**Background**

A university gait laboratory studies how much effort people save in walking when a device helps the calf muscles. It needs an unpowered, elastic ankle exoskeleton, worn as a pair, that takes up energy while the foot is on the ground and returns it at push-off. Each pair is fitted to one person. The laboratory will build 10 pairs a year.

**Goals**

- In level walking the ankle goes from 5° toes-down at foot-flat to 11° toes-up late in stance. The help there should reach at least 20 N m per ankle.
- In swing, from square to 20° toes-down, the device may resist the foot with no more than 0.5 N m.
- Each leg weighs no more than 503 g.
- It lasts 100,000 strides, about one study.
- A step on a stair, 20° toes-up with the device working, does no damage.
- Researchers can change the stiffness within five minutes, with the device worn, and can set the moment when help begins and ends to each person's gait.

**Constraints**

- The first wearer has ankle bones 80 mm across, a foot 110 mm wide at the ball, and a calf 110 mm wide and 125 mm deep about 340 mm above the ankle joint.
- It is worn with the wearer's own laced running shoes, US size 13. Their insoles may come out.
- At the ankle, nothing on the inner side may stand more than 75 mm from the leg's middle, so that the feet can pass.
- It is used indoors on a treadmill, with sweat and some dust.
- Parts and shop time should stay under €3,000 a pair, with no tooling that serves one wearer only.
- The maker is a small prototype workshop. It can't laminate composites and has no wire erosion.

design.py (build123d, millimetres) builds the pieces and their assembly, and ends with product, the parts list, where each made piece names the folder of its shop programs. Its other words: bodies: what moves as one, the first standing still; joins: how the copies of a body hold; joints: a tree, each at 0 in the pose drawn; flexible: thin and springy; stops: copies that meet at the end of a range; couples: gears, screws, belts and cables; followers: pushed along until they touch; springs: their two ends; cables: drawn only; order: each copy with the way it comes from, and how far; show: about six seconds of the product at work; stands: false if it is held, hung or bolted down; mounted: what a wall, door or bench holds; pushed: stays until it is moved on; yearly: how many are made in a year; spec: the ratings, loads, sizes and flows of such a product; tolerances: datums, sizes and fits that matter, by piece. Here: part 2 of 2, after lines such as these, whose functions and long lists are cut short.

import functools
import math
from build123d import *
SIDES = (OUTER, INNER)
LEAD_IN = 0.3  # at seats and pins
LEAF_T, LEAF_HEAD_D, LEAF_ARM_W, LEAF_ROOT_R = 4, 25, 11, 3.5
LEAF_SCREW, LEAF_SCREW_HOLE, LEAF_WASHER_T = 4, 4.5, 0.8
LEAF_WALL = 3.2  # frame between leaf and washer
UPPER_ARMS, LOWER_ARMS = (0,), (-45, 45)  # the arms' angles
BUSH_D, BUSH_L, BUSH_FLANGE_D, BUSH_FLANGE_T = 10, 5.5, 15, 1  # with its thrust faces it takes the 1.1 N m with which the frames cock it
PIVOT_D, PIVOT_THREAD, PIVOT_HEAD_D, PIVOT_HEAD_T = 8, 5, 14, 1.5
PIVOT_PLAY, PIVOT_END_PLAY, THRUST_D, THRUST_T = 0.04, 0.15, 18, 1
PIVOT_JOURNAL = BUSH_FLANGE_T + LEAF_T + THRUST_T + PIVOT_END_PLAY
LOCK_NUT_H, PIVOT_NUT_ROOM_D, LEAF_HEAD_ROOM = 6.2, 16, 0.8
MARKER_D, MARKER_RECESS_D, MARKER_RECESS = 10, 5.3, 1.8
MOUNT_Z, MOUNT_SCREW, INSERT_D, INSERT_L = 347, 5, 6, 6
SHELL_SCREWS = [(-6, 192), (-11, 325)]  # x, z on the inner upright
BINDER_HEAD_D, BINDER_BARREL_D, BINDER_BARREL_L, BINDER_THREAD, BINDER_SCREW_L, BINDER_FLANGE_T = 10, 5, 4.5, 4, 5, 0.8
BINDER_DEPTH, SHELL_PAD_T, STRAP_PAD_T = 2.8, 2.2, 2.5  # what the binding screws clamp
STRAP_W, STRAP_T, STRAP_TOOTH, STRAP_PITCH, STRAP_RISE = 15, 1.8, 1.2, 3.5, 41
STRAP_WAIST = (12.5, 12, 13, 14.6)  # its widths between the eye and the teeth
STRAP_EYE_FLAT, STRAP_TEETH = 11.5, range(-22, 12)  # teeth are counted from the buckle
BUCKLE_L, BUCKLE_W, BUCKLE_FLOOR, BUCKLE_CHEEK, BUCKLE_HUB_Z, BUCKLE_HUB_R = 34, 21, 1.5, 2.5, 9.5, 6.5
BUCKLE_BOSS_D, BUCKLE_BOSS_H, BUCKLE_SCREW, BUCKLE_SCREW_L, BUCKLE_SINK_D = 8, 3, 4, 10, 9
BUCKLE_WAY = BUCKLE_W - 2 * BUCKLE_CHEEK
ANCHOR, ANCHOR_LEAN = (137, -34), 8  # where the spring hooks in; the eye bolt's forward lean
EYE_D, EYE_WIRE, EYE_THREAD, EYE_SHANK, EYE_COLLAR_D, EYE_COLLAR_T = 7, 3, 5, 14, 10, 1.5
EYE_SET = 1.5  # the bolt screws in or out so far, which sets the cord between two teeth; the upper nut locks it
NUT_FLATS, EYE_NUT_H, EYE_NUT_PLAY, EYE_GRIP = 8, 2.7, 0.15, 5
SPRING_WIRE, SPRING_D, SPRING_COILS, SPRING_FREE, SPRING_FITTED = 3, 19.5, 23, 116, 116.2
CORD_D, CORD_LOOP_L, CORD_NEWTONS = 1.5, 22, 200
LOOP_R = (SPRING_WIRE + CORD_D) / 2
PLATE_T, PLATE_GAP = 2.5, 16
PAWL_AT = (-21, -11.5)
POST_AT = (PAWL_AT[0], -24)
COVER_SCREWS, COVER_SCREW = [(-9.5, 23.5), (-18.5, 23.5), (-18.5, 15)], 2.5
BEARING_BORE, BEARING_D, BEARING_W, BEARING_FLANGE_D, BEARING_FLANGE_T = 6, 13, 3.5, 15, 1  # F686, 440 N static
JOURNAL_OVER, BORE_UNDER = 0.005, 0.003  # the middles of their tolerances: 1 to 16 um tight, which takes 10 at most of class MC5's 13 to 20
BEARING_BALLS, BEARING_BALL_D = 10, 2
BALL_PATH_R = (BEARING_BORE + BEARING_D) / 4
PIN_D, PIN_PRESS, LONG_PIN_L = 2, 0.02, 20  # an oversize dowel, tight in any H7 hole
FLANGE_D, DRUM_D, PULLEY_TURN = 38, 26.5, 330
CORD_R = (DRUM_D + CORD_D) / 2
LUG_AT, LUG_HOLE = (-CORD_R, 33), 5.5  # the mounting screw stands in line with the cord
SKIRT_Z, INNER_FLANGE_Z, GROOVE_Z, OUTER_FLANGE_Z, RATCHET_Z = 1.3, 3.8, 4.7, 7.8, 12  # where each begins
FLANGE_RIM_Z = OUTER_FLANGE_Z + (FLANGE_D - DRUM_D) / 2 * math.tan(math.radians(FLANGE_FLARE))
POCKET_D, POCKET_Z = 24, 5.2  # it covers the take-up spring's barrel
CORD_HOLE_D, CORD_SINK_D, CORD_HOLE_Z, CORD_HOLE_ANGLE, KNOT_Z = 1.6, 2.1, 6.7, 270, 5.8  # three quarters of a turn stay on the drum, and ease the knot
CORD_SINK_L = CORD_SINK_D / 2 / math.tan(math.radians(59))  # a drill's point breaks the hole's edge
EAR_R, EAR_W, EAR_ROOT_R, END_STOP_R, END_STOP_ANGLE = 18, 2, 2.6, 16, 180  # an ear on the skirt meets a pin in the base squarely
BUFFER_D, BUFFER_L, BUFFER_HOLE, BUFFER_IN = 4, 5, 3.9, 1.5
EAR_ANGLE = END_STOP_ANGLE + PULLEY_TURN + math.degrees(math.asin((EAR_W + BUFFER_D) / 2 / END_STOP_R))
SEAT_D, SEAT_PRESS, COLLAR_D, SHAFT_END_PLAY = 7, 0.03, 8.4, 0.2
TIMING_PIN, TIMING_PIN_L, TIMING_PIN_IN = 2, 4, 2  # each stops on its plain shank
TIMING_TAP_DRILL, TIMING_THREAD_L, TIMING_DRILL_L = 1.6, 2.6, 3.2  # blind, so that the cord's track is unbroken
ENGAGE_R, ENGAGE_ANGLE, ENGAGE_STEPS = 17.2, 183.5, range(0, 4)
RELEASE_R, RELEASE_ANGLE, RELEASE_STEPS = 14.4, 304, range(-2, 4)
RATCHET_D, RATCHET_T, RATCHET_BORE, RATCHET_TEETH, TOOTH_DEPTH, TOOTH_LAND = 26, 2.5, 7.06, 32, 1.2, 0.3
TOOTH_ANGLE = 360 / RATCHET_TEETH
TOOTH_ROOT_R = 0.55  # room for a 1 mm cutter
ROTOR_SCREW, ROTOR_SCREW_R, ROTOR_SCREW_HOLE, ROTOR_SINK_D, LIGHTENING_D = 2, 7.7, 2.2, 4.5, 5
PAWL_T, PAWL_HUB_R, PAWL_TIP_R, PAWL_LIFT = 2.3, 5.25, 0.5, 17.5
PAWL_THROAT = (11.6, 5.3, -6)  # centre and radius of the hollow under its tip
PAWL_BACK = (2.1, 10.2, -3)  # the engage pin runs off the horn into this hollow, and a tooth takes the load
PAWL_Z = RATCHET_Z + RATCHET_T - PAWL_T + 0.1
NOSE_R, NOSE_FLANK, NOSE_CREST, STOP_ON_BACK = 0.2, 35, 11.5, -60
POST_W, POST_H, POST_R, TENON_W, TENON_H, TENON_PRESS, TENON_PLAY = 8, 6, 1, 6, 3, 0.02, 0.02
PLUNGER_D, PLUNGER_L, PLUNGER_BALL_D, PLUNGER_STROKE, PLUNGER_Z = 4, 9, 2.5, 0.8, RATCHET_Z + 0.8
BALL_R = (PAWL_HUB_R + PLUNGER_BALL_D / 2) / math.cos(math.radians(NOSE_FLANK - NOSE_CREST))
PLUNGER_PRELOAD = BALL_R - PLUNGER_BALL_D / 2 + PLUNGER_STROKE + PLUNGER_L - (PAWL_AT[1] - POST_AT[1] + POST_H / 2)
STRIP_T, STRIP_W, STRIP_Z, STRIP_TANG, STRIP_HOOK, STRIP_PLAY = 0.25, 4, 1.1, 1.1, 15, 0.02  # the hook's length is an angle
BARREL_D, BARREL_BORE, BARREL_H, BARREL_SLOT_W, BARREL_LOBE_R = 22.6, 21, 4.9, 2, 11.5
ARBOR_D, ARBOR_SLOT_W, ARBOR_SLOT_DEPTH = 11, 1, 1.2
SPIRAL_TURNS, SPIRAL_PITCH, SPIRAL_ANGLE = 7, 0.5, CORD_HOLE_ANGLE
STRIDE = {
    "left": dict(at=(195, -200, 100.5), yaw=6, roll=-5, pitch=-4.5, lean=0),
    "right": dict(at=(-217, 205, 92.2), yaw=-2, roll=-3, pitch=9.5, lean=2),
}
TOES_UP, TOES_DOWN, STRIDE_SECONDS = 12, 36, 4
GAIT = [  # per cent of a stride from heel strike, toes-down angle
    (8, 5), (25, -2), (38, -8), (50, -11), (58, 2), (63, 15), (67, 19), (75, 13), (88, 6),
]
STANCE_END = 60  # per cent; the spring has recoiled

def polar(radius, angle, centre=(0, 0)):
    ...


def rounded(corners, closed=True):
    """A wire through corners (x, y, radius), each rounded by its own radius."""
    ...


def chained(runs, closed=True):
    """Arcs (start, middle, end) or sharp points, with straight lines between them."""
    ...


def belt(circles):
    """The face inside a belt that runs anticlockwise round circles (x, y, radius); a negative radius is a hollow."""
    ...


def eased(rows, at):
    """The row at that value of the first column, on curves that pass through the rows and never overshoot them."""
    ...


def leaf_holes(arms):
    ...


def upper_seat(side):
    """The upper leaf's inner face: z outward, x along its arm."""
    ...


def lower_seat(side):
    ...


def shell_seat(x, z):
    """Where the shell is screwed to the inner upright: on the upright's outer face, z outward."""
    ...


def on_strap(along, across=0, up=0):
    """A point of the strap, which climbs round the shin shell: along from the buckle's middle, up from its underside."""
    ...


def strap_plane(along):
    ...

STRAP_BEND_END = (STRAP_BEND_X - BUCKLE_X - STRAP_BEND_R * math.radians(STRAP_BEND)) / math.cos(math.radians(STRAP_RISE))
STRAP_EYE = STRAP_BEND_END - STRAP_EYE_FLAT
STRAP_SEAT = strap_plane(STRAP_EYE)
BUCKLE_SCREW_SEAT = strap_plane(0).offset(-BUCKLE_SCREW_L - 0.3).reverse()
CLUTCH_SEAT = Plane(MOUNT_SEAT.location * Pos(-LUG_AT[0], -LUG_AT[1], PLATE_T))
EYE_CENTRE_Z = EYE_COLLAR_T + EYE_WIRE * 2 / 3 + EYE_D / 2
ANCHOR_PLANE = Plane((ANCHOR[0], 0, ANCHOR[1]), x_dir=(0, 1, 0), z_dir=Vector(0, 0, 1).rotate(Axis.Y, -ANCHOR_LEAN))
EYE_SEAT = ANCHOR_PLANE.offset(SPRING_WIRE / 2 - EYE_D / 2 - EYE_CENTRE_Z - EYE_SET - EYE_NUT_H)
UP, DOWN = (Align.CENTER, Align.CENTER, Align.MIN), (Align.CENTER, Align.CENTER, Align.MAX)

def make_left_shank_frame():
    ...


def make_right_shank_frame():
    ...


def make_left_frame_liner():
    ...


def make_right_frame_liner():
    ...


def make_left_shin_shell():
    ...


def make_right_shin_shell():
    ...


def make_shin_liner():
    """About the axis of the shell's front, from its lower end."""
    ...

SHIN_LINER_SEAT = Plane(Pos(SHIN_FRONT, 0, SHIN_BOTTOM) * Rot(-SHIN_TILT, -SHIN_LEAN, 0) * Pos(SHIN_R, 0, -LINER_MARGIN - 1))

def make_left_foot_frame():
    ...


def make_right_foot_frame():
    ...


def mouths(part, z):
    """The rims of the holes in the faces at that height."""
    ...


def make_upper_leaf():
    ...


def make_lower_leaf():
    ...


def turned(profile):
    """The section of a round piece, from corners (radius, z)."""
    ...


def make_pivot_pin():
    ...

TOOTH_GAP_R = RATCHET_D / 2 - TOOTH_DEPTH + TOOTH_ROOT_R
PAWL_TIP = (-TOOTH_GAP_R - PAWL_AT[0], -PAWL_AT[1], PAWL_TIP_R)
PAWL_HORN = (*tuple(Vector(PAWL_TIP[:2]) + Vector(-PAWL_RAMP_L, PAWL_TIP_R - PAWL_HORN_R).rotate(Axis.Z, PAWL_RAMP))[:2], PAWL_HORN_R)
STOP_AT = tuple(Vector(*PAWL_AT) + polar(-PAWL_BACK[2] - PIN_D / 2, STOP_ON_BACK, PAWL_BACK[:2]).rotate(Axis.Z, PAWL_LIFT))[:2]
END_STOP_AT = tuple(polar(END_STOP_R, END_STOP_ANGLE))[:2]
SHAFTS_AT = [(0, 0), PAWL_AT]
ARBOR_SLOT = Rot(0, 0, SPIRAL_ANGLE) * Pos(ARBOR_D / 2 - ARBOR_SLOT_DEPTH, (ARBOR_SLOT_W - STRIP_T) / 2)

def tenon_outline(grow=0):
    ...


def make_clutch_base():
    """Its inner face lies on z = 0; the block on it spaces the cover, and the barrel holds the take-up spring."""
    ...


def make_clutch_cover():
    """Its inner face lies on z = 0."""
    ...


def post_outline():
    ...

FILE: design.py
def make_detent_post():
    """It spaces the plates' lower ends. One tenon is pressed into the base, the other slips into the cover."""
    with BuildPart() as post:
        extrude(tenon_outline(TENON_PRESS), amount=PLATE_T, dir=(0, 0, -1))
        extrude(post_outline(), amount=PLATE_GAP)
        extrude(Pos(0, 0, PLATE_GAP) * tenon_outline(-TENON_PLAY), amount=PLATE_T)
        ends = post.faces().sort_by(Axis.Z)
        chamfer(ends[0].edges() + ends[-1].edges(), LEAD_IN)
        with Locations(Pos(0, 0, PLUNGER_Z) * Rot(90, 0, 0)):
            Cylinder(PLUNGER_D / 2, POST_H, mode=Mode.SUBTRACT)
    return post.part


ROTOR_SCREWS_AT = [polar(ROTOR_SCREW_R, 45 + 90 * k) for k in range(4)]
LIGHTENING_AT = [polar(ROTOR_SCREW_R, 90 * k) for k in range(4)]
TIMING_ROWS = [(ENGAGE_R, ENGAGE_ANGLE, ENGAGE_STEPS), (RELEASE_R, RELEASE_ANGLE, RELEASE_STEPS)]
TIMING_HOLES = [polar(radius, angle + k * TOOTH_ANGLE) for radius, angle, steps in TIMING_ROWS for k in steps]


def skirt_outline():
    """The drum's wall below the flanges, with the ear that ends the pulley's travel."""
    with BuildSketch() as outline:
        Circle(DRUM_D / 2)
        Rectangle(EAR_R, EAR_W, EAR_ANGLE, align=(Align.MIN, Align.CENTER))
        Circle(EAR_R, mode=Mode.INTERSECT)
        fillet([v for v in outline.vertices() if (Vector(v) - polar(DRUM_D / 2, EAR_ANGLE)).length < EAR_W], EAR_ROOT_R)
    return outline.sketch.face()


def make_pulley():
    """The cord's track lies between the flanges, the take-up spring's barrel in the pocket that faces the base."""
    drum, flange = DRUM_D / 2, FLANGE_D / 2
    with BuildPart() as pulley:
        revolve(turned([
            (0, INNER_FLANGE_Z), (flange, INNER_FLANGE_Z), (flange, GROOVE_Z), (drum, GROOVE_Z),
            (drum, OUTER_FLANGE_Z), (flange, FLANGE_RIM_Z), (flange, RATCHET_Z), (0, RATCHET_Z),
        ]), Axis.Z)
        chamfer([e for e in pulley.edges().filter_by(GeomType.CIRCLE) if abs(e.radius - flange) < 1e-3], LEAD_IN)
        extrude(Pos(0, 0, SKIRT_Z) * skirt_outline(), amount=INNER_FLANGE_Z - SKIRT_Z)
        Cylinder(POCKET_D / 2, POCKET_Z, align=UP, mode=Mode.SUBTRACT)
        Cylinder(SEAT_D / 2, RATCHET_Z, align=UP, mode=Mode.SUBTRACT)  # H7, pressed on the shaft
        chamfer(mouths(pulley, POCKET_Z), LEAD_IN)
        with Locations(*ROTOR_SCREWS_AT):
            Cylinder(ROTOR_SCREW / 2, RATCHET_Z, align=UP, mode=Mode.SUBTRACT)
        with Locations((0, 0, RATCHET_Z)):
            with Locations(*LIGHTENING_AT):  # the knot lies in one; a new cord is drawn out there, with only the cover off
                Hole(LIGHTENING_D / 2, RATCHET_Z - KNOT_Z)
            with Locations(*TIMING_HOLES):
                Hole(TIMING_PIN / 2, TIMING_THREAD_L)
                Hole(TIMING_TAP_DRILL / 2, TIMING_DRILL_L)
        with Locations(Plane(polar(drum, CORD_HOLE_ANGLE) + Vector(0, 0, CORD_HOLE_Z), z_dir=polar(1, CORD_HOLE_ANGLE))):
            Cylinder(CORD_HOLE_D / 2, drum - ROTOR_SCREW_R, align=DOWN, mode=Mode.SUBTRACT)
            Cone(0, CORD_SINK_D / 2, CORD_SINK_L, align=DOWN, mode=Mode.SUBTRACT)
    return pulley.part


def ratchet_outline():
    """Each tooth has a short land, a radial locking face, a round root and a slanted back."""
    tip = Vector(math.sqrt((RATCHET_D / 2) ** 2 - TOOTH_ROOT_R**2), -TOOTH_ROOT_R)
    tooth = [(tip.rotate(Axis.Z, -math.degrees(TOOTH_LAND / (RATCHET_D / 2))), 0), (tip, 0), (Vector(TOOTH_GAP_R, 0), -TOOTH_ROOT_R)]
    return belt([(*tuple(at.rotate(Axis.Z, k * TOOTH_ANGLE))[:2], radius) for k in range(RATCHET_TEETH) for at, radius in tooth])


def make_ratchet():
    with BuildPart() as ratchet:
        extrude(ratchet_outline(), amount=RATCHET_T, dir=(0, 0, 1))
        Hole(RATCHET_BORE / 2)  # ground, a slip fit on the shaft
        chamfer(mouths(ratchet, 0), LEAD_IN)
        with Locations((0, 0, RATCHET_T)):
            with Locations(*ROTOR_SCREWS_AT):
                CounterSinkHole(ROTOR_SCREW_HOLE / 2, ROTOR_SINK_D / 2, counter_sink_angle=90)
            with Locations(*LIGHTENING_AT):
                Hole(LIGHTENING_D / 2)
    return ratchet.part


def pawl_outline():
    """Drawn engaged. Lifted by NOSE_CREST, well over a tooth's height, the nose on its hub passes the detent's ball."""
    hub, nose = (0, 0, PAWL_HUB_R), polar((PAWL_HUB_R - NOSE_R) / math.cos(math.radians(NOSE_FLANK)), -90 - NOSE_CREST)
    return belt([hub, PAWL_THROAT, PAWL_TIP, PAWL_HORN, PAWL_BACK, hub, (nose.X, nose.Y, NOSE_R)])


def make_pawl():
    with BuildPart() as pawl:
        extrude(pawl_outline(), amount=PAWL_T, dir=(0, 0, 1))
        Hole(SEAT_D / 2)  # ground, pressed on the shaft
        chamfer(mouths(pawl, 0), LEAD_IN)
    return pawl.part


def shaft_profile(collar_z, arbor_d=0):
    """From the cover's end to the base's: journal, seat with its lead-in, the collar or arbor that ends at collar_z, journal."""
    journal, seat, collar = (BEARING_BORE + JOURNAL_OVER) / 2, (SEAT_D + SEAT_PRESS) / 2, COLLAR_D / 2
    top, step, bottom = PLATE_GAP + PLATE_T, PLATE_GAP - BEARING_FLANGE_T - SHAFT_END_PLAY, -PLATE_T
    widest = [(arbor_d / 2, collar_z), (arbor_d / 2, SKIRT_Z), (collar, SKIRT_Z)] if arbor_d else [(collar, collar_z)]
    return [
        (journal - LEAD_IN, top), (journal, top - LEAD_IN), (journal, step),
        (seat - 0.1, step), (seat, step - 0.2), (seat, collar_z), *widest, (collar, BEARING_FLANGE_T),
        (journal, BEARING_FLANGE_T), (journal, bottom + LEAD_IN), (journal - LEAD_IN, bottom),
    ]


def make_pulley_shaft():
    with BuildPart() as shaft:
        revolve(turned([(0, PLATE_GAP + PLATE_T), *shaft_profile(POCKET_Z, ARBOR_D), (0, -PLATE_T)]), Axis.Z)
        with Locations(ARBOR_SLOT):  # for the take-up spring's tang
            Box(ARBOR_D, ARBOR_SLOT_W, POCKET_Z + 1, align=(Align.MIN, Align.CENTER, Align.MIN), mode=Mode.SUBTRACT)
    return shaft.part


def make_pawl_shaft():
    with BuildPart() as shaft:
        revolve(turned([(0, PLATE_GAP + PLATE_T), *shaft_profile(PAWL_Z), (0, -PLATE_T)]), Axis.Z)
    return shaft.part


def make_main_spring():
    with BuildPart() as spring:
        with BuildSketch():
            Circle(SPRING_D / 2)
            Circle(SPRING_D / 2 - SPRING_WIRE, mode=Mode.SUBTRACT)
        extrude(amount=SPRING_FITTED)
    return spring.part


# Bought parts


def screw(d, length, head, socket):
    """head: its corners (radius, z) from the top's middle down to the shank; socket: across flats and depth."""
    with BuildPart() as part:
        revolve(turned([*head, (d / 2, 0.12 * d - length), (0.38 * d, -length), (0, -length)]), Axis.Z)
        with BuildSketch(Plane.XY.offset(head[0][1])):
            RegularPolygon(socket[0] / 2, 6, major_radius=False)
        extrude(amount=-socket[1], mode=Mode.SUBTRACT)
    return part.part


def cap_screw(d, length, head_d, key):
    return screw(d, length, [(0, d), (0.45 * head_d, d), (head_d / 2, 0.9 * d), (head_d / 2, 0), (d / 2, 0)], (key, 0.55 * d))


def sunk_screw(d, length, key):
    return screw(d, length, [(0, 0), (1.12 * d, 0), (d / 2, -0.62 * d)], (key, 0.45 * d))


def ring(bore, outside, height):
    with BuildPart() as part:
        with BuildSketch():
            Circle(outside / 2)
            Circle(bore / 2, mode=Mode.SUBTRACT)
        extrude(amount=height)
    return part.part


def dowel(length):
    with BuildPart() as pin:
        Cylinder((PIN_D + PIN_PRESS) / 2, length, align=UP)
        chamfer(pin.edges().filter_by(GeomType.CIRCLE), 0.2)
    return pin.part


def make_leaf_screw():
    return cap_screw(LEAF_SCREW, 8, 7, 3)


def make_leaf_washer():
    return ring(4.3, 9, LEAF_WASHER_T)


def make_cover_screw():
    return cap_screw(COVER_SCREW, 8, 4.5, 2)


def make_rotor_screw():
    return sunk_screw(ROTOR_SCREW, 6, 1.3)


def make_buckle_screw():
    return sunk_screw(BUCKLE_SCREW, BUCKLE_SCREW_L, 2.5)


def make_mount_screw():
    with BuildPart() as part:
        revolve(turned([(0, 3.7), (2.85, 3.7), (4.1, 2.9), (4.75, 1.6), (4.75, 0), (2.5, 0), (2.5, -9.4), (1.9, -10), (0, -10)]), Axis.Z)
        with Locations(Pos(0, 0, 3.7), Pos(0, 0, 3.7) * Rot(0, 0, 90)):
            Box(4.9, 1, 2, align=DOWN, mode=Mode.SUBTRACT)
    return part.part


def make_mount_insert():
    with BuildPart() as insert:
        Cylinder(INSERT_D / 2, INSERT_L, align=DOWN)
        Hole(MOUNT_SCREW / 2)
    return insert.part


def make_lock_nut():
    with BuildPart() as nut:
        with BuildSketch():
            RegularPolygon(NUT_FLATS / 2, 6, major_radius=False)
        extrude(amount=LOCK_NUT_H)
        blank = [(2.5, 0), (4, 0), (4.7, 0.55), (4.7, 4.15), (4, 4.7), (3.75, 4.7), (3.75, 5.6), (3.2, LOCK_NUT_H), (2.5, LOCK_NUT_H)]
        revolve(turned(blank), Axis.Z, mode=Mode.INTERSECT)
    return nut.part


def make_bush():
    bore, seat, flange, tip = PIVOT_D / 2, BUSH_D / 2, BUSH_FLANGE_D / 2, BUSH_FLANGE_T - BUSH_L
    with BuildPart() as bush:
        revolve(turned([
            (bore, tip), (seat - 0.3, tip), (seat, tip + 0.5), (seat, 0),
            (flange, 0), (flange, BUSH_FLANGE_T), (bore + 0.3, BUSH_FLANGE_T), (bore, BUSH_FLANGE_T - 0.3),
        ]), Axis.Z)
    return bush.part


def make_thrust_washer():
    return ring(BUSH_D, THRUST_D, THRUST_T)


def make_marker():
    with BuildPart() as marker:
        Cylinder(3.5, 4, align=UP)
        with Locations((0, 0, 1 + MARKER_D / 2)):
            Sphere(MARKER_D / 2)
        Cylinder(MARKER_RECESS_D / 2, MARKER_RECESS, align=UP, mode=Mode.SUBTRACT)
    return marker.part


def make_binding_screw():
    head = [(0, 2), (2.4, 2), (4, 1.4), (BINDER_HEAD_D / 2, 0.6), (BINDER_HEAD_D / 2, 0), (BINDER_THREAD / 2, 0)]
    return screw(BINDER_THREAD, BINDER_SCREW_L, head, (2.5, 1.6))


def make_binding_post():
    with BuildPart() as post:
        Cylinder(BINDER_HEAD_D / 2, BINDER_FLANGE_T, align=DOWN)
        Cylinder(BINDER_BARREL_D / 2, BINDER_BARREL_L, align=UP)
        Hole(BINDER_THREAD / 2)
    return post.part


def make_eye_bolt():
    with BuildPart() as bolt:
        Cylinder(EYE_THREAD / 2, EYE_SHANK, align=DOWN)
        Cylinder(EYE_COLLAR_D / 2, EYE_COLLAR_T, align=UP)
        with Locations(Pos(0, 0, EYE_CENTRE_Z) * Rot(90, 0, 0)):
            Torus((EYE_D + EYE_WIRE) / 2, EYE_WIRE / 2)
    return bolt.part


def make_eye_nut():
    with BuildPart() as nut:
        with BuildSketch():
            RegularPolygon(NUT_FLATS / 2, 6, major_radius=False)
        extrude(amount=EYE_NUT_H)
        blank = [(2.5, 0), (4, 0), (4.7, 0.4), (4.7, EYE_NUT_H - 0.4), (4, EYE_NUT_H), (2.5, EYE_NUT_H)]
        revolve(turned(blank), Axis.Z, mode=Mode.INTERSECT)
    return nut.part


@functools.cache
def make_left_strap():
    thick = STRAP_T + STRAP_TOOTH
    steps = [(STRAP_EYE, thick, STRAP_W + 1), *((STRAP_BEND_END + k * STRAP_PITCH, thick, width) for k, width in enumerate(STRAP_WAIST))]
    for k in STRAP_TEETH:
        steps += [(k * STRAP_PITCH + along, height, STRAP_W) for along, height in ((-0.9, STRAP_T), (0, STRAP_T), (0.2, thick), (1, thick))]
    corners = ((-1, 0), (1, 0), (1, 1), (-1, 1))
    sections = [Wire.make_polygon([on_strap(along, across * width / 2, up * height) for across, up in corners]) for along, height, width in steps]
    with BuildPart() as strap:
        add(Solid.make_loft(sections, ruled=True))
        with Locations(STRAP_SEAT):
            Cylinder(STRAP_W / 2 + 1, thick, align=UP)
            Cylinder(BINDER_BARREL_D / 2 + 0.15, 10, mode=Mode.SUBTRACT)
    return strap.part


def make_right_strap():
    with BuildPart() as strap:
        add(make_left_strap().mirror(Plane.XZ))
    return strap.part


def make_buckle_base():
    """x along the strap, which lies on z = 0."""
    end, over = BUCKLE_L / 2, STRAP_T + STRAP_TOOTH + 0.4
    with BuildPart() as base:
        cheek = belt([
            (-end, -BUCKLE_FLOOR, 0), (end - 4, -BUCKLE_FLOOR, 0), (1, BUCKLE_HUB_Z, BUCKLE_HUB_R),
            (-8, BUCKLE_HUB_Z - 2, 4.5), (-end + 1.5, over + 0.5, 1.5),
        ])
        extrude(Plane.XZ * cheek, amount=BUCKLE_W / 2, both=True)
        with Locations((end - 13, 0, 0)):
            Box(BUCKLE_L, BUCKLE_WAY, 20, align=UP, mode=Mode.SUBTRACT)
        Box(BUCKLE_L + 2, BUCKLE_WAY, over, align=UP, mode=Mode.SUBTRACT)
        with Locations(*((x, y * BUCKLE_W / 2, BUCKLE_HUB_Z - 3) for x in (-8, -4, 0, 4) for y in SIDES)):
            Box(1, 1, 8)  # ribs
        with Locations(Pos(1, 0, BUCKLE_HUB_Z) * Rot(90, 0, 0)):
            Cylinder(1.5, BUCKLE_WAY + 1)
        with Locations((0, 0, -BUCKLE_FLOOR)):
            Box(BUCKLE_BOSS_D, BUCKLE_BOSS_D, BUCKLE_BOSS_H, align=DOWN)
        Cylinder(BUCKLE_SCREW / 2, 10, align=DOWN, mode=Mode.SUBTRACT)
    return base.part


def make_buckle_lever():
    """Its tooth stands in the strap's."""
    over = STRAP_T + STRAP_TOOTH + 0.4
    profile = [
        (-12, over, 0), (-1.8, over, 0), (-0.7, STRAP_T + 0.1, 0), (0, STRAP_T + 0.1, 0), (0, over, 0), (7, over, 2),
        (10, 12, 3), (20, 13, 1), (20, 15.4, 1), (9, 16, 12), (0, 17.5, 14), (-12, 12, 4),
    ]
    with BuildPart() as lever:
        extrude(Plane.XZ * Face(rounded(profile)), amount=BUCKLE_WAY / 2 - 0.2, both=True)
        with BuildSketch():
            with Locations((4, 0)):
                RectangleRounded(32.2, BUCKLE_WAY - 0.3, 5)
        extrude(amount=20, mode=Mode.INTERSECT)
        with Locations((-7, 0, over + 4)):
            Box(1.6, BUCKLE_WAY, 12, align=UP, mode=Mode.SUBTRACT)  # between the lever and its release bar
        with Locations(Pos(1, 0, BUCKLE_HUB_Z) * Rot(90, 0, 0)):
            Cylinder(1.55, BUCKLE_WAY, mode=Mode.SUBTRACT)
    return lever.part


def make_bearing_outer():
    """The flange's face lies on z = 0."""
    with BuildPart() as outer:
        Cylinder(BEARING_D / 2, BEARING_W, align=UP)
        Cylinder(BEARING_FLANGE_D / 2, BEARING_FLANGE_T, align=UP)
        Hole(BALL_PATH_R + 0.4 * BEARING_BALL_D)
        with Locations((0, 0, BEARING_W / 2)):
            Torus(BALL_PATH_R, BEARING_BALL_D / 2 + 0.02, mode=Mode.SUBTRACT)
    return outer.part


def make_bearing_inner():
    with BuildPart() as inner:
        Cylinder(BALL_PATH_R - 0.4 * BEARING_BALL_D, BEARING_W, align=UP)
        Hole((BEARING_BORE - BORE_UNDER) / 2)
        chamfer(mouths(inner, 0) + mouths(inner, BEARING_W), 0.15)
        with Locations((0, 0, BEARING_W / 2)):
            with PolarLocations(BALL_PATH_R, BEARING_BALLS, start_angle=10):
                Sphere(BEARING_BALL_D / 2)
    return inner.part


def make_timing_pin():
    """Threaded from z = 0 as far as it goes into the flange, with a plain shank above."""
    with BuildPart() as pin:
        Cylinder(TIMING_PIN / 2, TIMING_PIN_L, align=UP)
        chamfer(pin.edges().filter_by(GeomType.CIRCLE), 0.2)
        with Locations((0, 0, TIMING_PIN_L)):
            Box(2 * TIMING_PIN, 0.3, 0.7, align=DOWN, mode=Mode.SUBTRACT)
    return pin.part


def make_buffer():
    with BuildPart() as buffer:
        Cylinder(BUFFER_D / 2, BUFFER_L, align=UP)
    return buffer.part


def make_plate_dowel():
    return dowel(LONG_PIN_L)

def make_plunger_body():
    with BuildPart() as body:
        Cylinder(PLUNGER_D / 2, PLUNGER_L, align=DOWN)
        chamfer(body.edges().filter_by(GeomType.CIRCLE), 0.3)
        Cylinder(1.24, 0.15, align=DOWN, mode=Mode.SUBTRACT)  # rolled in, keeps the ball
        with Locations((0, 0, -0.15)):
            Cylinder(PLUNGER_BALL_D / 2 + 0.05, 0.6 * PLUNGER_L, align=DOWN, mode=Mode.SUBTRACT)
        with Locations((0, 0, -PLUNGER_L)):
            Box(2 * PLUNGER_D, 0.6, 0.7, align=UP, mode=Mode.SUBTRACT)
    return body.part


def make_plunger_ball():
    with BuildPart() as ball:
        with Locations((0, 0, PLUNGER_STROKE - PLUNGER_BALL_D / 2)):
            Sphere(PLUNGER_BALL_D / 2)
    return ball.part


def strip_arc(radius, start, sweep, centre=(0, 0)):
    outside, inside = ([polar(radius + by, start + sweep * share, centre) for share in (0, 0.5, 1)] for by in (STRIP_T / 2, -STRIP_T / 2))
    return Face(chained([outside, inside[::-1]]))


def make_take_up_spring():
    """As it lies with the cord paid out: a tang, half turns that run outward clockwise, and a hook round the edge of the barrel's slot."""
    first, last, hook = (ARBOR_D + STRIP_T) / 2, (BARREL_BORE - STRIP_T) / 2 - STRIP_PLAY, (BARREL_D + STRIP_T) / 2 + STRIP_PLAY
    radii = [*(first + k * SPIRAL_PITCH / 2 for k in range(2 * SPIRAL_TURNS)), last]
    with BuildPart() as spring:
        with BuildSketch():
            with Locations(Rot(0, 0, SPIRAL_ANGLE)):
                for k, (start, end) in enumerate(zip(radii, radii[1:])):
                    add(strip_arc((start + end) / 2, -180 * (k + 1), 180, ((start - end) / 2 * (-1) ** k, 0)))
                add(strip_arc(hook, 0, STRIP_HOOK))
                for start, end in ((first - STRIP_TANG, first), (last, hook)):
                    with Locations(((start + end) / 2, 0)):
                        Rectangle(end - start + STRIP_T, STRIP_T)
        extrude(amount=STRIP_W)
    return spring.part


def make_cord_winding():
    with BuildPart() as cord:
        with BuildSketch(Plane.XZ):
            with Locations((CORD_R, 0)):
                RegularPolygon(CORD_D / 2, 8, major_radius=False, rotation=22.5)
        revolve(axis=Axis.Z)
        with Locations(Rot(0, 0, CORD_HOLE_ANGLE) * Pos(CORD_R, 0, 0) * Rot(0, -90, 0)):
            Cylinder(CORD_D / 2 - 0.05, CORD_R - ROTOR_SCREW_R, align=UP)
        with Locations(Rot(0, 0, CORD_HOLE_ANGLE) * Pos(ROTOR_SCREW_R + LIGHTENING_D / 2 - 1.62, 0, -CORD_D / 2)):
            Cylinder(1.6, 3, align=UP)  # knot
    return cord.part


def make_cord_loop():
    """Round the spring's hook, which passes through the origin along x."""
    with BuildPart() as loop:
        path = belt([(0, 0, LOOP_R), (0, CORD_LOOP_L, 0.85)]).outer_wire()
        run = Plane.YZ * Wire([e for e in path.edges() if e.center().Y < CORD_LOOP_L])
        sweep(Face(Wire.make_circle(CORD_D / 2, Plane(run @ 0, z_dir=run % 0))), run)
        with Locations((0, 0, CORD_LOOP_L)):
            Sphere(2.2)  # knot
    return loop.part


BEARING_SEATS = (Pos(0, 0, BEARING_FLANGE_T) * Rot(180, 0, 0), Pos(0, 0, PLATE_GAP - BEARING_FLANGE_T))


class Leg:

    def __init__(self, name, at, yaw, roll, pitch, lean):
        self.name, self.hand, self.index, self.lean = name, 1 if name == "left" else -1, int(name == "right"), lean
        self.foot = Pos(at) * Rot(0, 0, yaw) * Rot(roll, 0, 0) * Rot(0, pitch, 0)
        self.shank = self.foot * Rot(0, lean, 0)
        self.upper = [self.on(self.shank, upper_seat(side)) for side in SIDES]
        self.lower = [self.on(self.foot, lower_seat(side)) for side in SIDES]
        self.upper_screws = [seat * Pos(hole) * Pos(0, 0, LEAF_T + LEAF_WALL) for seat in self.upper for hole in leaf_holes(UPPER_ARMS)]
        self.lower_screws = [seat * Pos(hole) * Pos(0, 0, LEAF_T + LEAF_WALL) for seat in self.lower for hole in leaf_holes(LOWER_ARMS)]
        self.binders = [(self.on(self.shank, shell_seat(x, z)), -BINDER_DEPTH, SHELL_PAD_T) for x, z in SHELL_SCREWS]
        self.binders.append((self.on(self.shank, STRAP_SEAT), -STRAP_PAD_T, STRAP_T + STRAP_TOOTH))
        self.buckle = self.on(self.shank, strap_plane(0))
        self.eye = self.foot * EYE_SEAT.location
        self.clutch = self.shank * CLUTCH_SEAT.location
        self.pawl = self.clutch * Pos(PAWL_AT)
        self.bearings = [self.clutch * Pos(at) * place for at in SHAFTS_AT for place in BEARING_SEATS]
        self.ball = self.pawl * Pos(0, PLUNGER_BALL_D / 2 - PLUNGER_STROKE - BALL_R, PLUNGER_Z) * Rot(-90, 0, 0)
        self.cord_exit = (self.clutch * Pos(-CORD_R, 0, CORD_HOLE_Z)).position
        anchor = (self.foot * Pos(ANCHOR[0], 0, ANCHOR[1])).position
        line = self.cord_exit - anchor
        self.spring = Plane(anchor, x_dir=Plane(self.foot).y_dir.cross(line), z_dir=line).location
        self.hook = self.spring * Pos(0, 0, SPRING_FITTED)

    def on(self, body, plane):
        """A place drawn for the left leg, on this leg."""
        origin, x_dir, z_dir = (Vector(v.X, v.Y * self.hand, v.Z) for v in (plane.origin, plane.x_dir, plane.z_dir))
        return body * Plane(origin, x_dir=x_dir, z_dir=z_dir).location

    def wound(self, angle):
        """How far the pulley has wound in with the toes down by that angle and the spring at rest."""
        span = lambda angle: ((Rot(0, angle, 0) * CLUTCH_SEAT.location * Pos(-CORD_R, 0, CORD_HOLE_Z)).position - ANCHOR_PLANE.origin).length
        return math.degrees((span(self.lean) - span(angle)) / CORD_R)

    def stride(self):
        """Per cent, ankle and pulley: the ratchet holds the tooth that it has reached at foot-flat until the spring has recoiled."""
        held = self.wound(GAIT[0][1]) // TOOTH_ANGLE * TOOTH_ANGLE
        return [(0, 0, 0), *((share, angle - self.lean, held if share < STANCE_END else self.wound(angle)) for share, angle in GAIT), (100, 0, 0)]

    def own(self, piece):
        return f"{self.name.capitalize()} {piece}-1"

    def one(self, piece):
        return f"{piece}-{self.index + 1}"

    def all(self, piece, count):
        return [f"{piece}-{self.index * count + k + 1}" for k in range(count)]


LEFT, RIGHT = LEGS = [Leg(name, **pose) for name, pose in STRIDE.items()]


def copies(make, places):
    """One piece at its places on both legs."""
    piece = make()
    return [place * piece for leg in LEGS for place in places(leg)]


def lifted(places, z):
    return [place * Pos(0, 0, z) for place in places]


if __name__ == "__main__":
    assembly = Compound(children=[
        LEFT.foot * make_left_foot_frame(),  # Left foot frame-1
        RIGHT.foot * make_right_foot_frame(),  # Right foot frame-1
        LEFT.shank * make_left_shank_frame(),  # Left shank frame-1
        RIGHT.shank * make_right_shank_frame(),  # Right shank frame-1
        LEFT.shank * make_left_shin_shell(),  # Left shin shell-1
        RIGHT.shank * make_right_shin_shell(),  # Right shin shell-1
        LEFT.shank * make_left_frame_liner(),  # Left frame liner-1
        RIGHT.shank * make_right_frame_liner(),  # Right frame liner-1
        LEFT.shank * make_left_strap(),  # Left strap-1
        RIGHT.shank * make_right_strap(),  # Right strap-1
        *copies(make_shin_liner, lambda leg: [leg.on(leg.shank, SHIN_LINER_SEAT)]),  # Shin liner
        *copies(make_buckle_base, lambda leg: [leg.buckle]),  # Buckle base
        *copies(make_buckle_lever, lambda leg: [leg.buckle]),  # Buckle lever
        *copies(make_buckle_screw, lambda leg: [leg.on(leg.shank, BUCKLE_SCREW_SEAT)]),  # Buckle screw
        *copies(make_binding_post, lambda leg: [seat * Pos(0, 0, under) for seat, under, _ in leg.binders]),  # Binding post
        *copies(make_binding_screw, lambda leg: [seat * Pos(0, 0, over) for seat, _, over in leg.binders]),  # Binding screw
        *copies(make_upper_leaf, lambda leg: leg.upper),  # Upper leaf
        *copies(make_lower_leaf, lambda leg: leg.lower),  # Lower leaf
        *copies(make_bush, lambda leg: [seat * Rot(180, 0, 0) for seat in leg.upper]),  # Hinge bush
        *copies(make_thrust_washer, lambda leg: lifted(leg.upper, LEAF_T)),  # Thrust washer
        *copies(make_pivot_pin, lambda leg: lifted(leg.lower, -PIVOT_JOURNAL)),  # Pivot pin
        *copies(make_lock_nut, lambda leg: lifted(leg.lower, LEAF_T)),  # Pivot nut
        *copies(make_marker, lambda leg: lifted(leg.lower[:1], LEAF_T + LOCK_NUT_H)),  # Marker ball
        *copies(make_leaf_washer, lambda leg: leg.upper_screws + leg.lower_screws),  # Leaf washer
        *copies(make_leaf_screw, lambda leg: lifted(leg.upper_screws + leg.lower_screws, LEAF_WASHER_T)),  # Leaf screw
        *copies(make_eye_bolt, lambda leg: lifted([leg.eye], EYE_NUT_H + EYE_SET)),  # Eye bolt
        *copies(make_eye_nut, lambda leg: [leg.eye, leg.eye * Pos(0, 0, -EYE_GRIP - EYE_NUT_H)]),  # Eye nut
        *copies(make_main_spring, lambda leg: [leg.spring]),  # Main spring
        *copies(make_cord_loop, lambda leg: [leg.hook]),  # Cord loop
        *copies(make_cord_winding, lambda leg: [leg.clutch * Pos(0, 0, CORD_HOLE_Z)]),  # Cord winding
        *copies(make_mount_insert, lambda leg: [leg.clutch * Pos(*LUG_AT, -PLATE_T)]),  # Mount insert
        *copies(make_mount_screw, lambda leg: [leg.clutch * Pos(LUG_AT)]),  # Mount screw
        *copies(make_clutch_base, lambda leg: [leg.clutch]),  # Clutch base
        *copies(make_clutch_cover, lambda leg: [leg.clutch * Pos(0, 0, PLATE_GAP)]),  # Clutch cover
        *copies(make_cover_screw, lambda leg: [leg.clutch * Pos(*at, PLATE_GAP + PLATE_T) for at in COVER_SCREWS]),  # Cover screw
        *copies(make_plate_dowel, lambda leg: [leg.clutch * Pos(*STOP_AT, -PLATE_T)]),  # Pawl stop pin
        *copies(make_buffer, lambda leg: [leg.clutch * Pos(*END_STOP_AT, -BUFFER_IN)]),  # Pulley stop pin
        *copies(make_bearing_outer, lambda leg: leg.bearings),  # Bearing outer ring
        *copies(make_bearing_inner, lambda leg: leg.bearings),  # Bearing inner ring
        *copies(make_pulley_shaft, lambda leg: [leg.clutch]),  # Pulley shaft
        *copies(make_pulley, lambda leg: [leg.clutch]),  # Pulley
        *copies(make_ratchet, lambda leg: [leg.clutch * Pos(0, 0, RATCHET_Z)]),  # Ratchet
        *copies(make_rotor_screw, lambda leg: [leg.clutch * Pos(at.X, at.Y, RATCHET_Z + RATCHET_T) for at in ROTOR_SCREWS_AT]),  # Rotor screw
        *copies(make_timing_pin, lambda leg: [leg.clutch * Pos(polar(ENGAGE_R, ENGAGE_ANGLE)) * Pos(0, 0, RATCHET_Z - TIMING_PIN_IN)]),  # Engage pin
        *copies(make_timing_pin, lambda leg: [leg.clutch * Pos(polar(RELEASE_R, RELEASE_ANGLE)) * Pos(0, 0, RATCHET_Z - TIMING_PIN_IN)]),  # Disengage pin
        *copies(make_pawl_shaft, lambda leg: [leg.pawl]),  # Pawl shaft
        *copies(make_pawl, lambda leg: [leg.pawl * Pos(0, 0, PAWL_Z)]),  # Pawl
        *copies(make_detent_post, lambda leg: [leg.clutch * Pos(POST_AT)]),  # Detent post
        *copies(make_plunger_body, lambda leg: [leg.ball * Pos(0, 0, PLUNGER_PRELOAD)]),  # Detent plunger
        *copies(make_plunger_ball, lambda leg: [leg.ball]),  # Detent ball
        *copies(make_take_up_spring, lambda leg: [leg.clutch * Pos(0, 0, STRIP_Z)]),  # Take-up spring
    ])


def point(place):
    return [round(v, 4) for v in place.position]


def way(place, x=0, y=0, z=1):
    return [round(v, 6) for v in ((place * Pos(x, y, z)).position - place.position).normalized()]


def put(names, place=None, towards=(0, 0, 1), travel=20, **more):
    step = {"put": [names] if isinstance(names, str) else names, **more}
    return {**step, "from": way(place, *towards), "travel": travel} if place else step


def bodies(leg):
    one, many, inner_rings = leg.one, leg.all, leg.all("Bearing inner ring", 4)
    return {
        f"{leg.name} shank": [
            *map(leg.own, ("shank frame", "shin shell", "frame liner", "strap")),
            *many("Upper leaf", 2), *many("Hinge bush", 2), *many("Leaf washer", 12)[:4], *many("Leaf screw", 12)[:4],
            *many("Binding post", 3), *many("Binding screw", 3), *many("Cover screw", 3), *many("Bearing outer ring", 4),
            *map(one, ("Shin liner", "Buckle base", "Buckle lever", "Buckle screw", "Mount insert", "Mount screw")),
            *map(one, ("Clutch base", "Clutch cover", "Pawl stop pin", "Pulley stop pin", "Detent post", "Detent plunger")),
        ],
        f"{leg.name} pulley": [
            *map(one, ("Pulley", "Pulley shaft", "Ratchet", "Engage pin", "Disengage pin", "Cord winding")),
            *many("Rotor screw", 4), *inner_rings[:2],
        ],
        f"{leg.name} pawl": [one("Pawl"), one("Pawl shaft"), *inner_rings[2:]],
        f"{leg.name} detent ball": [one("Detent ball")],
        f"{leg.name} cord end": [one("Cord loop")],
    }


def joins(leg):
    one, many = leg.one, leg.all
    pressed = [
        *zip(many("Hinge bush", 2), many("Upper leaf", 2)),
        *zip(many("Bearing inner ring", 4), [one("Pulley shaft")] * 2 + [one("Pawl shaft")] * 2),
        (one("Pulley shaft"), one("Pulley")), (one("Pawl shaft"), one("Pawl")),
        *((one(piece), one("Clutch base")) for piece in ("Pawl stop pin", "Pulley stop pin", "Detent post")),
        (one("Mount insert"), leg.own("shank frame")),  # knurled, and melted in
    ]
    return [
        *([a, b, "press"] for a, b in pressed),
        [leg.own("frame liner"), leg.own("shank frame"), "glue"], [one("Shin liner"), leg.own("shin shell"), "glue"],
        [one("Marker ball"), many("Pivot nut", 2)[0], "glue"],  # by its own adhesive pad, so a knock takes it off
        [one("Cord winding"), one("Pulley"), "linked"],
    ]


def joints(leg):
    side, shank = leg.name, f"{leg.name} shank"
    paid = math.radians(CORD_R)
    return [
        {"name": f"{side} ankle", "type": "hinge", "on": "feet", "moves": shank, "at": point(leg.foot), "axis": way(leg.foot, 0, 1, 0),
         "range": [-TOES_UP - leg.lean, TOES_DOWN - leg.lean], "holds_by": "hand"},
        {"name": f"{side} pawl", "type": "hinge", "on": shank, "moves": f"{side} pawl", "at": point(leg.pawl), "axis": way(leg.clutch),
         "range": [0, PAWL_LIFT], "holds_by": [leg.one("Detent ball"), leg.one("Pawl")]},
        {"name": f"{side} pulley", "type": "hinge", "on": shank, "moves": f"{side} pulley", "at": point(leg.clutch), "axis": way(leg.clutch, 0, 0, -1),
         "range": [0, PULLEY_TURN], "after": {f"{side} ankle": TOES_DOWN - leg.lean}, "holds_by": [leg.one("Pawl"), leg.one("Ratchet")]},
        {"name": f"{side} detent", "type": "slide", "on": shank, "moves": f"{side} detent ball", "at": point(leg.ball), "axis": way(leg.ball, 0, 0, -1),
         "range": [-PLUNGER_PRELOAD, PLUNGER_STROKE - PLUNGER_PRELOAD]},
        {"name": f"{side} cord", "type": "slide", "on": shank, "moves": f"{side} cord end", "at": point(leg.hook), "axis": way(leg.hook),
         "range": [0, PULLEY_TURN * paid], "slack": True},
    ]


def cable(leg):
    """The cord from the pulley to the spring."""
    down = way(leg.hook, 0, 0, -1)
    return {"d": CORD_D, "finish": AMBER, "through": [
        [f"{leg.name} pulley", point(Pos(leg.cord_exit)), down],
        [f"{leg.name} shank", point(Pos(leg.cord_exit + Vector(down) * 8)), down],
        [f"{leg.name} cord end", point(leg.hook * Pos(0, 0, CORD_LOOP_L)), down],
    ]}


def springs(leg):
    """The main spring, and the take-up spring from the slot in the barrel to the slot in the arbor."""
    middle = leg.clutch * Pos(0, 0, STRIP_Z + STRIP_W / 2)
    hook, tang = middle * Pos(polar(BARREL_D / 2, SPIRAL_ANGLE)), middle * Pos(polar(ARBOR_D / 2 - STRIP_TANG, SPIRAL_ANGLE))
    return [
        {"copy": leg.one("Main spring"), "from": ["feet", point(leg.spring)], "to": [f"{leg.name} cord end", point(leg.hook)]},
        {"copy": leg.one("Take-up spring"), "from": [f"{leg.name} shank", point(hook)], "to": [f"{leg.name} pulley", point(tang)]},
    ]


def order(leg):
    """Screws and the plunger go in with medium thread lock, and the nuts are snugged to 1 N m.

    The bearings' races, teeth, pawl, timing pins, detent and take-up spring get a film of water-resistant NLGI 1 synthetic grease with PTFE.
    """
    one, many, clutch = leg.one, leg.all, leg.clutch
    down, steps = (0, 0, -1), []
    rings = list(zip(many("Bearing outer ring", 4), many("Bearing inner ring", 4)))
    washers, screws = many("Leaf washer", 12), many("Leaf screw", 12)
    steps.append(put(leg.own("foot frame"), leg.foot))
    for k, seat in enumerate(leg.upper):
        hinge = f"{leg.name} hinge {k + 1}"
        steps += [
            {"group": hinge, "steps": [
                put(many("Upper leaf", 2)[k]), put(many("Hinge bush", 2)[k], seat, down), put(many("Thrust washer", 2)[k], seat),
                put(many("Lower leaf", 2)[k], seat), put(many("Pivot pin", 2)[k], seat, down, 25), put(many("Pivot nut", 2)[k], seat),
            ]},
            put(f"@{hinge}", seat, down, 25), put(washers[4 + 4 * k:8 + 4 * k], seat), put(screws[4 + 4 * k:8 + 4 * k], seat),
        ]
    posts, binders = many("Binding post", 3), many("Binding screw", 3)
    steps += [
        put(one("Marker ball"), leg.lower[0]),
        {"group": f"{leg.name} anchor", "steps": [put(one("Eye bolt")), put(many("Eye nut", 2)[0], leg.eye, down)]},
        put(many("Eye nut", 2)[1], leg.eye, down), put(f"@{leg.name} anchor", leg.eye, travel=30),
        {"group": f"{leg.name} cuff", "steps": [
            put(leg.own("shank frame")), put(one("Mount insert"), clutch),
            put([one("Buckle base"), one("Buckle lever")], leg.buckle), put(one("Buckle screw"), leg.buckle, down),
            put(leg.own("shin shell"), path=[[150 * v for v in way(leg.shank, -1, 0, 0)]]),
            put(leg.own("strap"), in_place="threaded"),
            *(step for post, binder, (seat, _, _) in zip(posts, binders, leg.binders) for step in (put(post, seat, down, 16), put(binder, seat))),
        ]},
        put(f"@{leg.name} cuff", leg.shank, travel=60),
        *(put(names[2 * k:2 * k + 2], seat) for k, seat in enumerate(leg.upper) for names in (washers, screws)),
        {"group": f"{leg.name} arbor", "steps": [put(one("Pulley shaft")), put(list(rings[0]), clutch, down)]},
        {"group": f"{leg.name} timed pulley", "steps": [put(one("Pulley")), put([one("Engage pin"), one("Disengage pin")], clutch)]},
        {"group": f"{leg.name} pawl unit", "steps": [put(one("Pawl shaft")), put(one("Pawl"), clutch), put(list(rings[3]), clutch)]},
        {"group": f"{leg.name} clutch", "steps": [
            put(one("Clutch base")), put([one("Pawl stop pin"), one("Pulley stop pin"), one("Detent post")], clutch, travel=25),
            put(list(rings[2]), clutch), put(f"@{leg.name} arbor", clutch, travel=25),
            # The take-up spring is pushed from its keeper ring into the open barrel, its hook and tang into their slots
            put(one("Take-up spring"), clutch, travel=25),
            # With the shaft's end on the anvil, the pulley is pressed half way on, its cord hole over the arbor's slot.
            # While its ear still passes over the buffer it is wound one turn by its rim, and then pressed down to the arbor
            put(f"@{leg.name} timed pulley", clutch, travel=25), put(one("Ratchet"), clutch), put(many("Rotor screw", 4), clutch),
            put(list(rings[1]), clutch), put(one("Cord winding"), in_place="wound"),
            put(f"@{leg.name} pawl unit", clutch, travel=25),
            put(one("Clutch cover"), clutch), put(many("Cover screw", 3), clutch), put([one("Detent plunger"), one("Detent ball")], leg.ball, down),
        ]},
        put(f"@{leg.name} clutch", clutch), put(one("Mount screw"), clutch, travel=30),
        put(leg.own("frame liner"), leg.shank, (-1, 0, 0), 150), put(one("Shin liner"), leg.shank, (1, 0, 0), 10),
        put(one("Main spring"), leg.spring, (1, 0, 0.5), 30), put(one("Cord loop"), in_place="tied"),
    ]
    return steps


def show():
    strides = {leg.name: leg.stride() for leg in LEGS}
    moments = sorted({share + 50 * leg.index for leg in LEGS for share, *_ in strides[leg.name]})
    steps = []
    for before, now in zip(moments, moments[1:]):
        move = {}
        for leg in LEGS:
            _, ankle, pulley = eased(strides[leg.name], min(max(now - 50 * leg.index, 0), 100))
            move.update({f"{leg.name} ankle": round(ankle, 2), f"{leg.name} pulley": round(pulley, 2)})
        steps.append({"move": move, "seconds": (now - before) * STRIDE_SECONDS / 100, "steady": True})
    return steps


def made(name, material, finish, **more):
    return {name: {"folder": name.lower().replace(" ", "_"), "material": material, "finish": finish, **more}}


def thread(male, d, pitch, start, end):
    return [{"male": male, "d": d, "pitch": pitch, "from": [0, 0, start], "to": [0, 0, end]}]


CARBON, FOAM, ALLOY, AMBER = "#1d1d1f plastic", "#f1eee6 plastic", "aluminium 7075-T6", "#b58a4a plastic"
BEARING = "flanged ball bearing F686, open, 6 x 13 x 3.5, class 6, clearance MC5"
BUCKLE = "ratchet buckle for a 15 mm ladder strap"
PLUNGER = "ball plunger M4 x 9, slot, steel, light spring 0.6 to 1.6 N"
LONG_DOWEL = {"bought": "oversize dowel pin 2.02 x 20, hardened", "material": "hardened steel", "finish": "hardened steel", "grams": 0.5}
BUFFER = {"bought": "polyurethane buffer rod 4 x 5, 90 Shore A", "material": "rubber PU", "finish": "black rubber", "grams": 0.075}
SCREWED_PIN = {**LONG_DOWEL, "bought": "slotted headless screw with shank, DIN 427 M2 x 4, 45H", "grams": 0.1,
    "threads": thread(True, TIMING_PIN, 0.4, TIMING_PIN_IN, 0)}
SLIDING = {"material": "filled pa6 with solid lubricant", "finish": "dark grey plastic"}
STRAP = {"bought": "toothed ladder strap 15 x 150, urethane", "material": "TPU", "finish": "black plastic", "grams": 6}

product = {
    "name": "Unpowered ankle exoskeleton, left and right",
    "yearly": 10,
    "pieces": {
        **made("Left foot frame", "PA12", CARBON), **made("Right foot frame", "PA12", CARBON),
        **made("Left shank frame", "PA12", CARBON), **made("Right shank frame", "PA12", CARBON),
        # The shells spring open to let the leg in
        **made("Left shin shell", "PA12", CARBON, flexible=True), **made("Right shin shell", "PA12", CARBON, flexible=True),
        **made("Left frame liner", "foam", FOAM), **made("Right frame liner", "foam", FOAM), **made("Shin liner", "foam", FOAM),
        **made("Upper leaf", ALLOY, "aluminium"), **made("Lower leaf", ALLOY, "aluminium"),
        **made("Pivot pin", "stainless steel 303", "stainless steel"),
        **made("Clutch base", ALLOY, "aluminium"), **made("Clutch cover", ALLOY, "aluminium"), **made("Detent post", ALLOY, "aluminium"),
        **made("Pulley", ALLOY, "aluminium"), **made("Pulley shaft", ALLOY, "aluminium"), **made("Pawl shaft", ALLOY, "aluminium"),
        **made("Ratchet", "stainless steel 420", "stainless steel"), **made("Pawl", "stainless steel 420", "stainless steel"),
        **made("Main spring", "spring steel", "#16294a paint"),
        "Left strap": STRAP, "Right strap": STRAP,
        "Buckle base": {"bought": BUCKLE, "material": "aluminium", "finish": "#55565a plastic", "grams": 8,
            "threads": thread(False, BUCKLE_SCREW, 0.7, 0, -BUCKLE_FLOOR - BUCKLE_BOSS_H)},
        "Buckle lever": {"bought": BUCKLE, "material": "PA6-GF30", "finish": "black plastic", "grams": 5},
        "Buckle screw": {"bought": "ISO10642 M4x10"},
        "Binding post": {"bought": "binding post M4, barrel 5 x 4.5, flange 10", "material": "stainless steel", "finish": "stainless steel", "grams": 0.7,
            "threads": thread(False, BINDER_THREAD, 0.7, -BINDER_FLANGE_T, BINDER_BARREL_L)},
        "Binding screw": {"bought": "truss head socket screw M4 x 5, head 10", "material": "stainless steel", "finish": "stainless steel", "grams": 1.3,
            "threads": thread(True, BINDER_THREAD, 0.7, 0, -BINDER_SCREW_L)},
        "Hinge bush": {"bought": "flanged plain bush 8 x 10 x 5.5, flange 15, plastic", **SLIDING, "grams": 0.37},
        "Thrust washer": {"bought": "plain thrust washer 10 x 18 x 1, plastic", **SLIDING, "grams": 0.25},
        "Pivot nut": {"bought": "ISO7040 M5", "finish": "stainless steel"},
        "Marker ball": {"bought": "motion-capture marker 10 mm, stick-on", "material": "PA6", "finish": "#9a9a9e plastic", "grams": 0.6},
        "Leaf washer": {"bought": "ISO7089 M4", "finish": "stainless steel"},
        "Leaf screw": {"bought": "ISO4762 M4x8", "finish": "stainless steel"},
        "Eye bolt": {"bought": "eye bolt M5 x 14, eye 7, stainless A2", "material": "stainless steel", "finish": "stainless steel", "grams": 4.6,
            "threads": thread(True, EYE_THREAD, 0.8, 0, -EYE_SHANK)},
        "Eye nut": {"bought": "ISO4035 M5", "finish": "stainless steel"},
        "Cord loop": {"bought": "aramid cord 1.5 mm, 2 kN, tied in a loop", "material": "aramid cord", "finish": AMBER, "grams": 0.2},
        "Cord winding": {"bought": "aramid cord 1.5 mm, 2 kN, wound and knotted", "material": "aramid cord", "finish": AMBER, "grams": 0.3},
        "Mount insert": {"bought": "INSERT M5x6"},
        "Mount screw": {"bought": "ISO7045 M5x10", "finish": "blackened steel"},
        "Cover screw": {"bought": "ISO4762 M2.5x8", "finish": "blackened steel"},
        "Rotor screw": {"bought": "ISO10642 M2x6"},
        "Pawl stop pin": LONG_DOWEL, "Pulley stop pin": BUFFER, "Engage pin": SCREWED_PIN, "Disengage pin": SCREWED_PIN,
        "Bearing outer ring": {"bought": BEARING, "material": "bearing steel 100Cr6", "finish": "hardened steel", "grams": 1.3},
        "Bearing inner ring": {"bought": BEARING, "material": "bearing steel 100Cr6", "finish": "hardened steel", "grams": 0.9},
        "Detent plunger": {"bought": PLUNGER, "material": "mild steel", "finish": "blackened steel", "grams": 0.67,
            "threads": thread(True, PLUNGER_D, 0.7, -PLUNGER_L, 0)},
        "Detent ball": {"bought": PLUNGER, "material": "hardened steel", "finish": "hardened steel", "grams": 0.064},
        "Take-up spring": {"bought": "flat spiral spring 0.25 x 4 x 330, tang and hook, stainless 301, 3.1 N mm/rad",
            "material": "stainless spring steel 301", "finish": "stainless steel", "grams": 2.6, "flexible": True},
    },
    "bodies": {"feet": [leg.own("foot frame") for leg in LEGS], **bodies(LEFT), **bodies(RIGHT)},
    "joins": joins(LEFT) + joins(RIGHT),
    "joints": joints(LEFT) + joints(RIGHT),
    "stops": [
        {"joint": f"{leg.name} {joint}", "at": at, "between": [leg.one(piece), leg.one(other)]}
        for leg in LEGS for joint, at, piece, other in (
            ("pawl", 0, "Pawl", "Ratchet"), ("pawl", PAWL_LIFT, "Pawl", "Pawl stop pin"), ("pulley", PULLEY_TURN, "Pulley", "Pulley stop pin"),
        )
    ],
    # The ankle turns the pulley through cord and main spring, and not at all while the pawl holds
    "couples": [{"follows": f"{leg.name} cord", "drive": f"{leg.name} pulley", "ratio": math.radians(CORD_R), "cable": True} for leg in LEGS],
    "followers": [follower for leg in LEGS for follower in (
        {"joint": f"{leg.name} pawl", "between": [leg.one(piece) for piece in ("Pawl", "Disengage pin", "Engage pin", "Ratchet")], "pushed": True},
        {"joint": f"{leg.name} detent", "between": [leg.one("Detent ball"), leg.one("Pawl")], "toward": -1},
    )],
    "springs": springs(LEFT) + springs(RIGHT),
    # Nothing is electric, and the wearer's muscles are the only drive
    "cables": [cable(leg) for leg in LEGS],
    "order": order(LEFT) + order(RIGHT),
    "show": show(),
    "tolerances": {
        shaft: {"general": "ISO 2768-mK", "features": [
            {"at": [(SEAT_D + SEAT_PRESS) / 2, 0, PAWL_Z + 1], "size": "js6"},
            *({"at": [(BEARING_BORE + JOURNAL_OVER) / 2, 0, z], "size": "js6", "ra": 0.8} for z in (-PLATE_T / 2, PLATE_GAP + PLATE_T / 2)),
        ]} for shaft in ("Pulley shaft", "Pawl shaft")
    },
    "stands": False,
    "mounted": [leg.own("foot frame") for leg in LEGS],  # each lies laced in the wearer's shoe
    "spec": {
        "grams": 2 * 503,
        "loads": [load for leg in LEGS for load in (
            {"on": leg.one("Eye bolt"), "newtons": CORD_NEWTONS, "way": way(leg.spring), "at": point(leg.spring)},
            {"on": leg.one("Pulley"), "newtons": CORD_NEWTONS, "way": way(leg.spring, 0, 0, -1), "at": point(Pos(leg.cord_exit))},
            {"joint": f"{leg.name} pulley", "newton_metres": CORD_NEWTONS * CORD_R / 1000},
        )],
        "work": [{"drive": f"{leg.name} pulley", "by": "spring", "out": f"{leg.name} cord", "travel": 80} for leg in LEGS],
    },
}
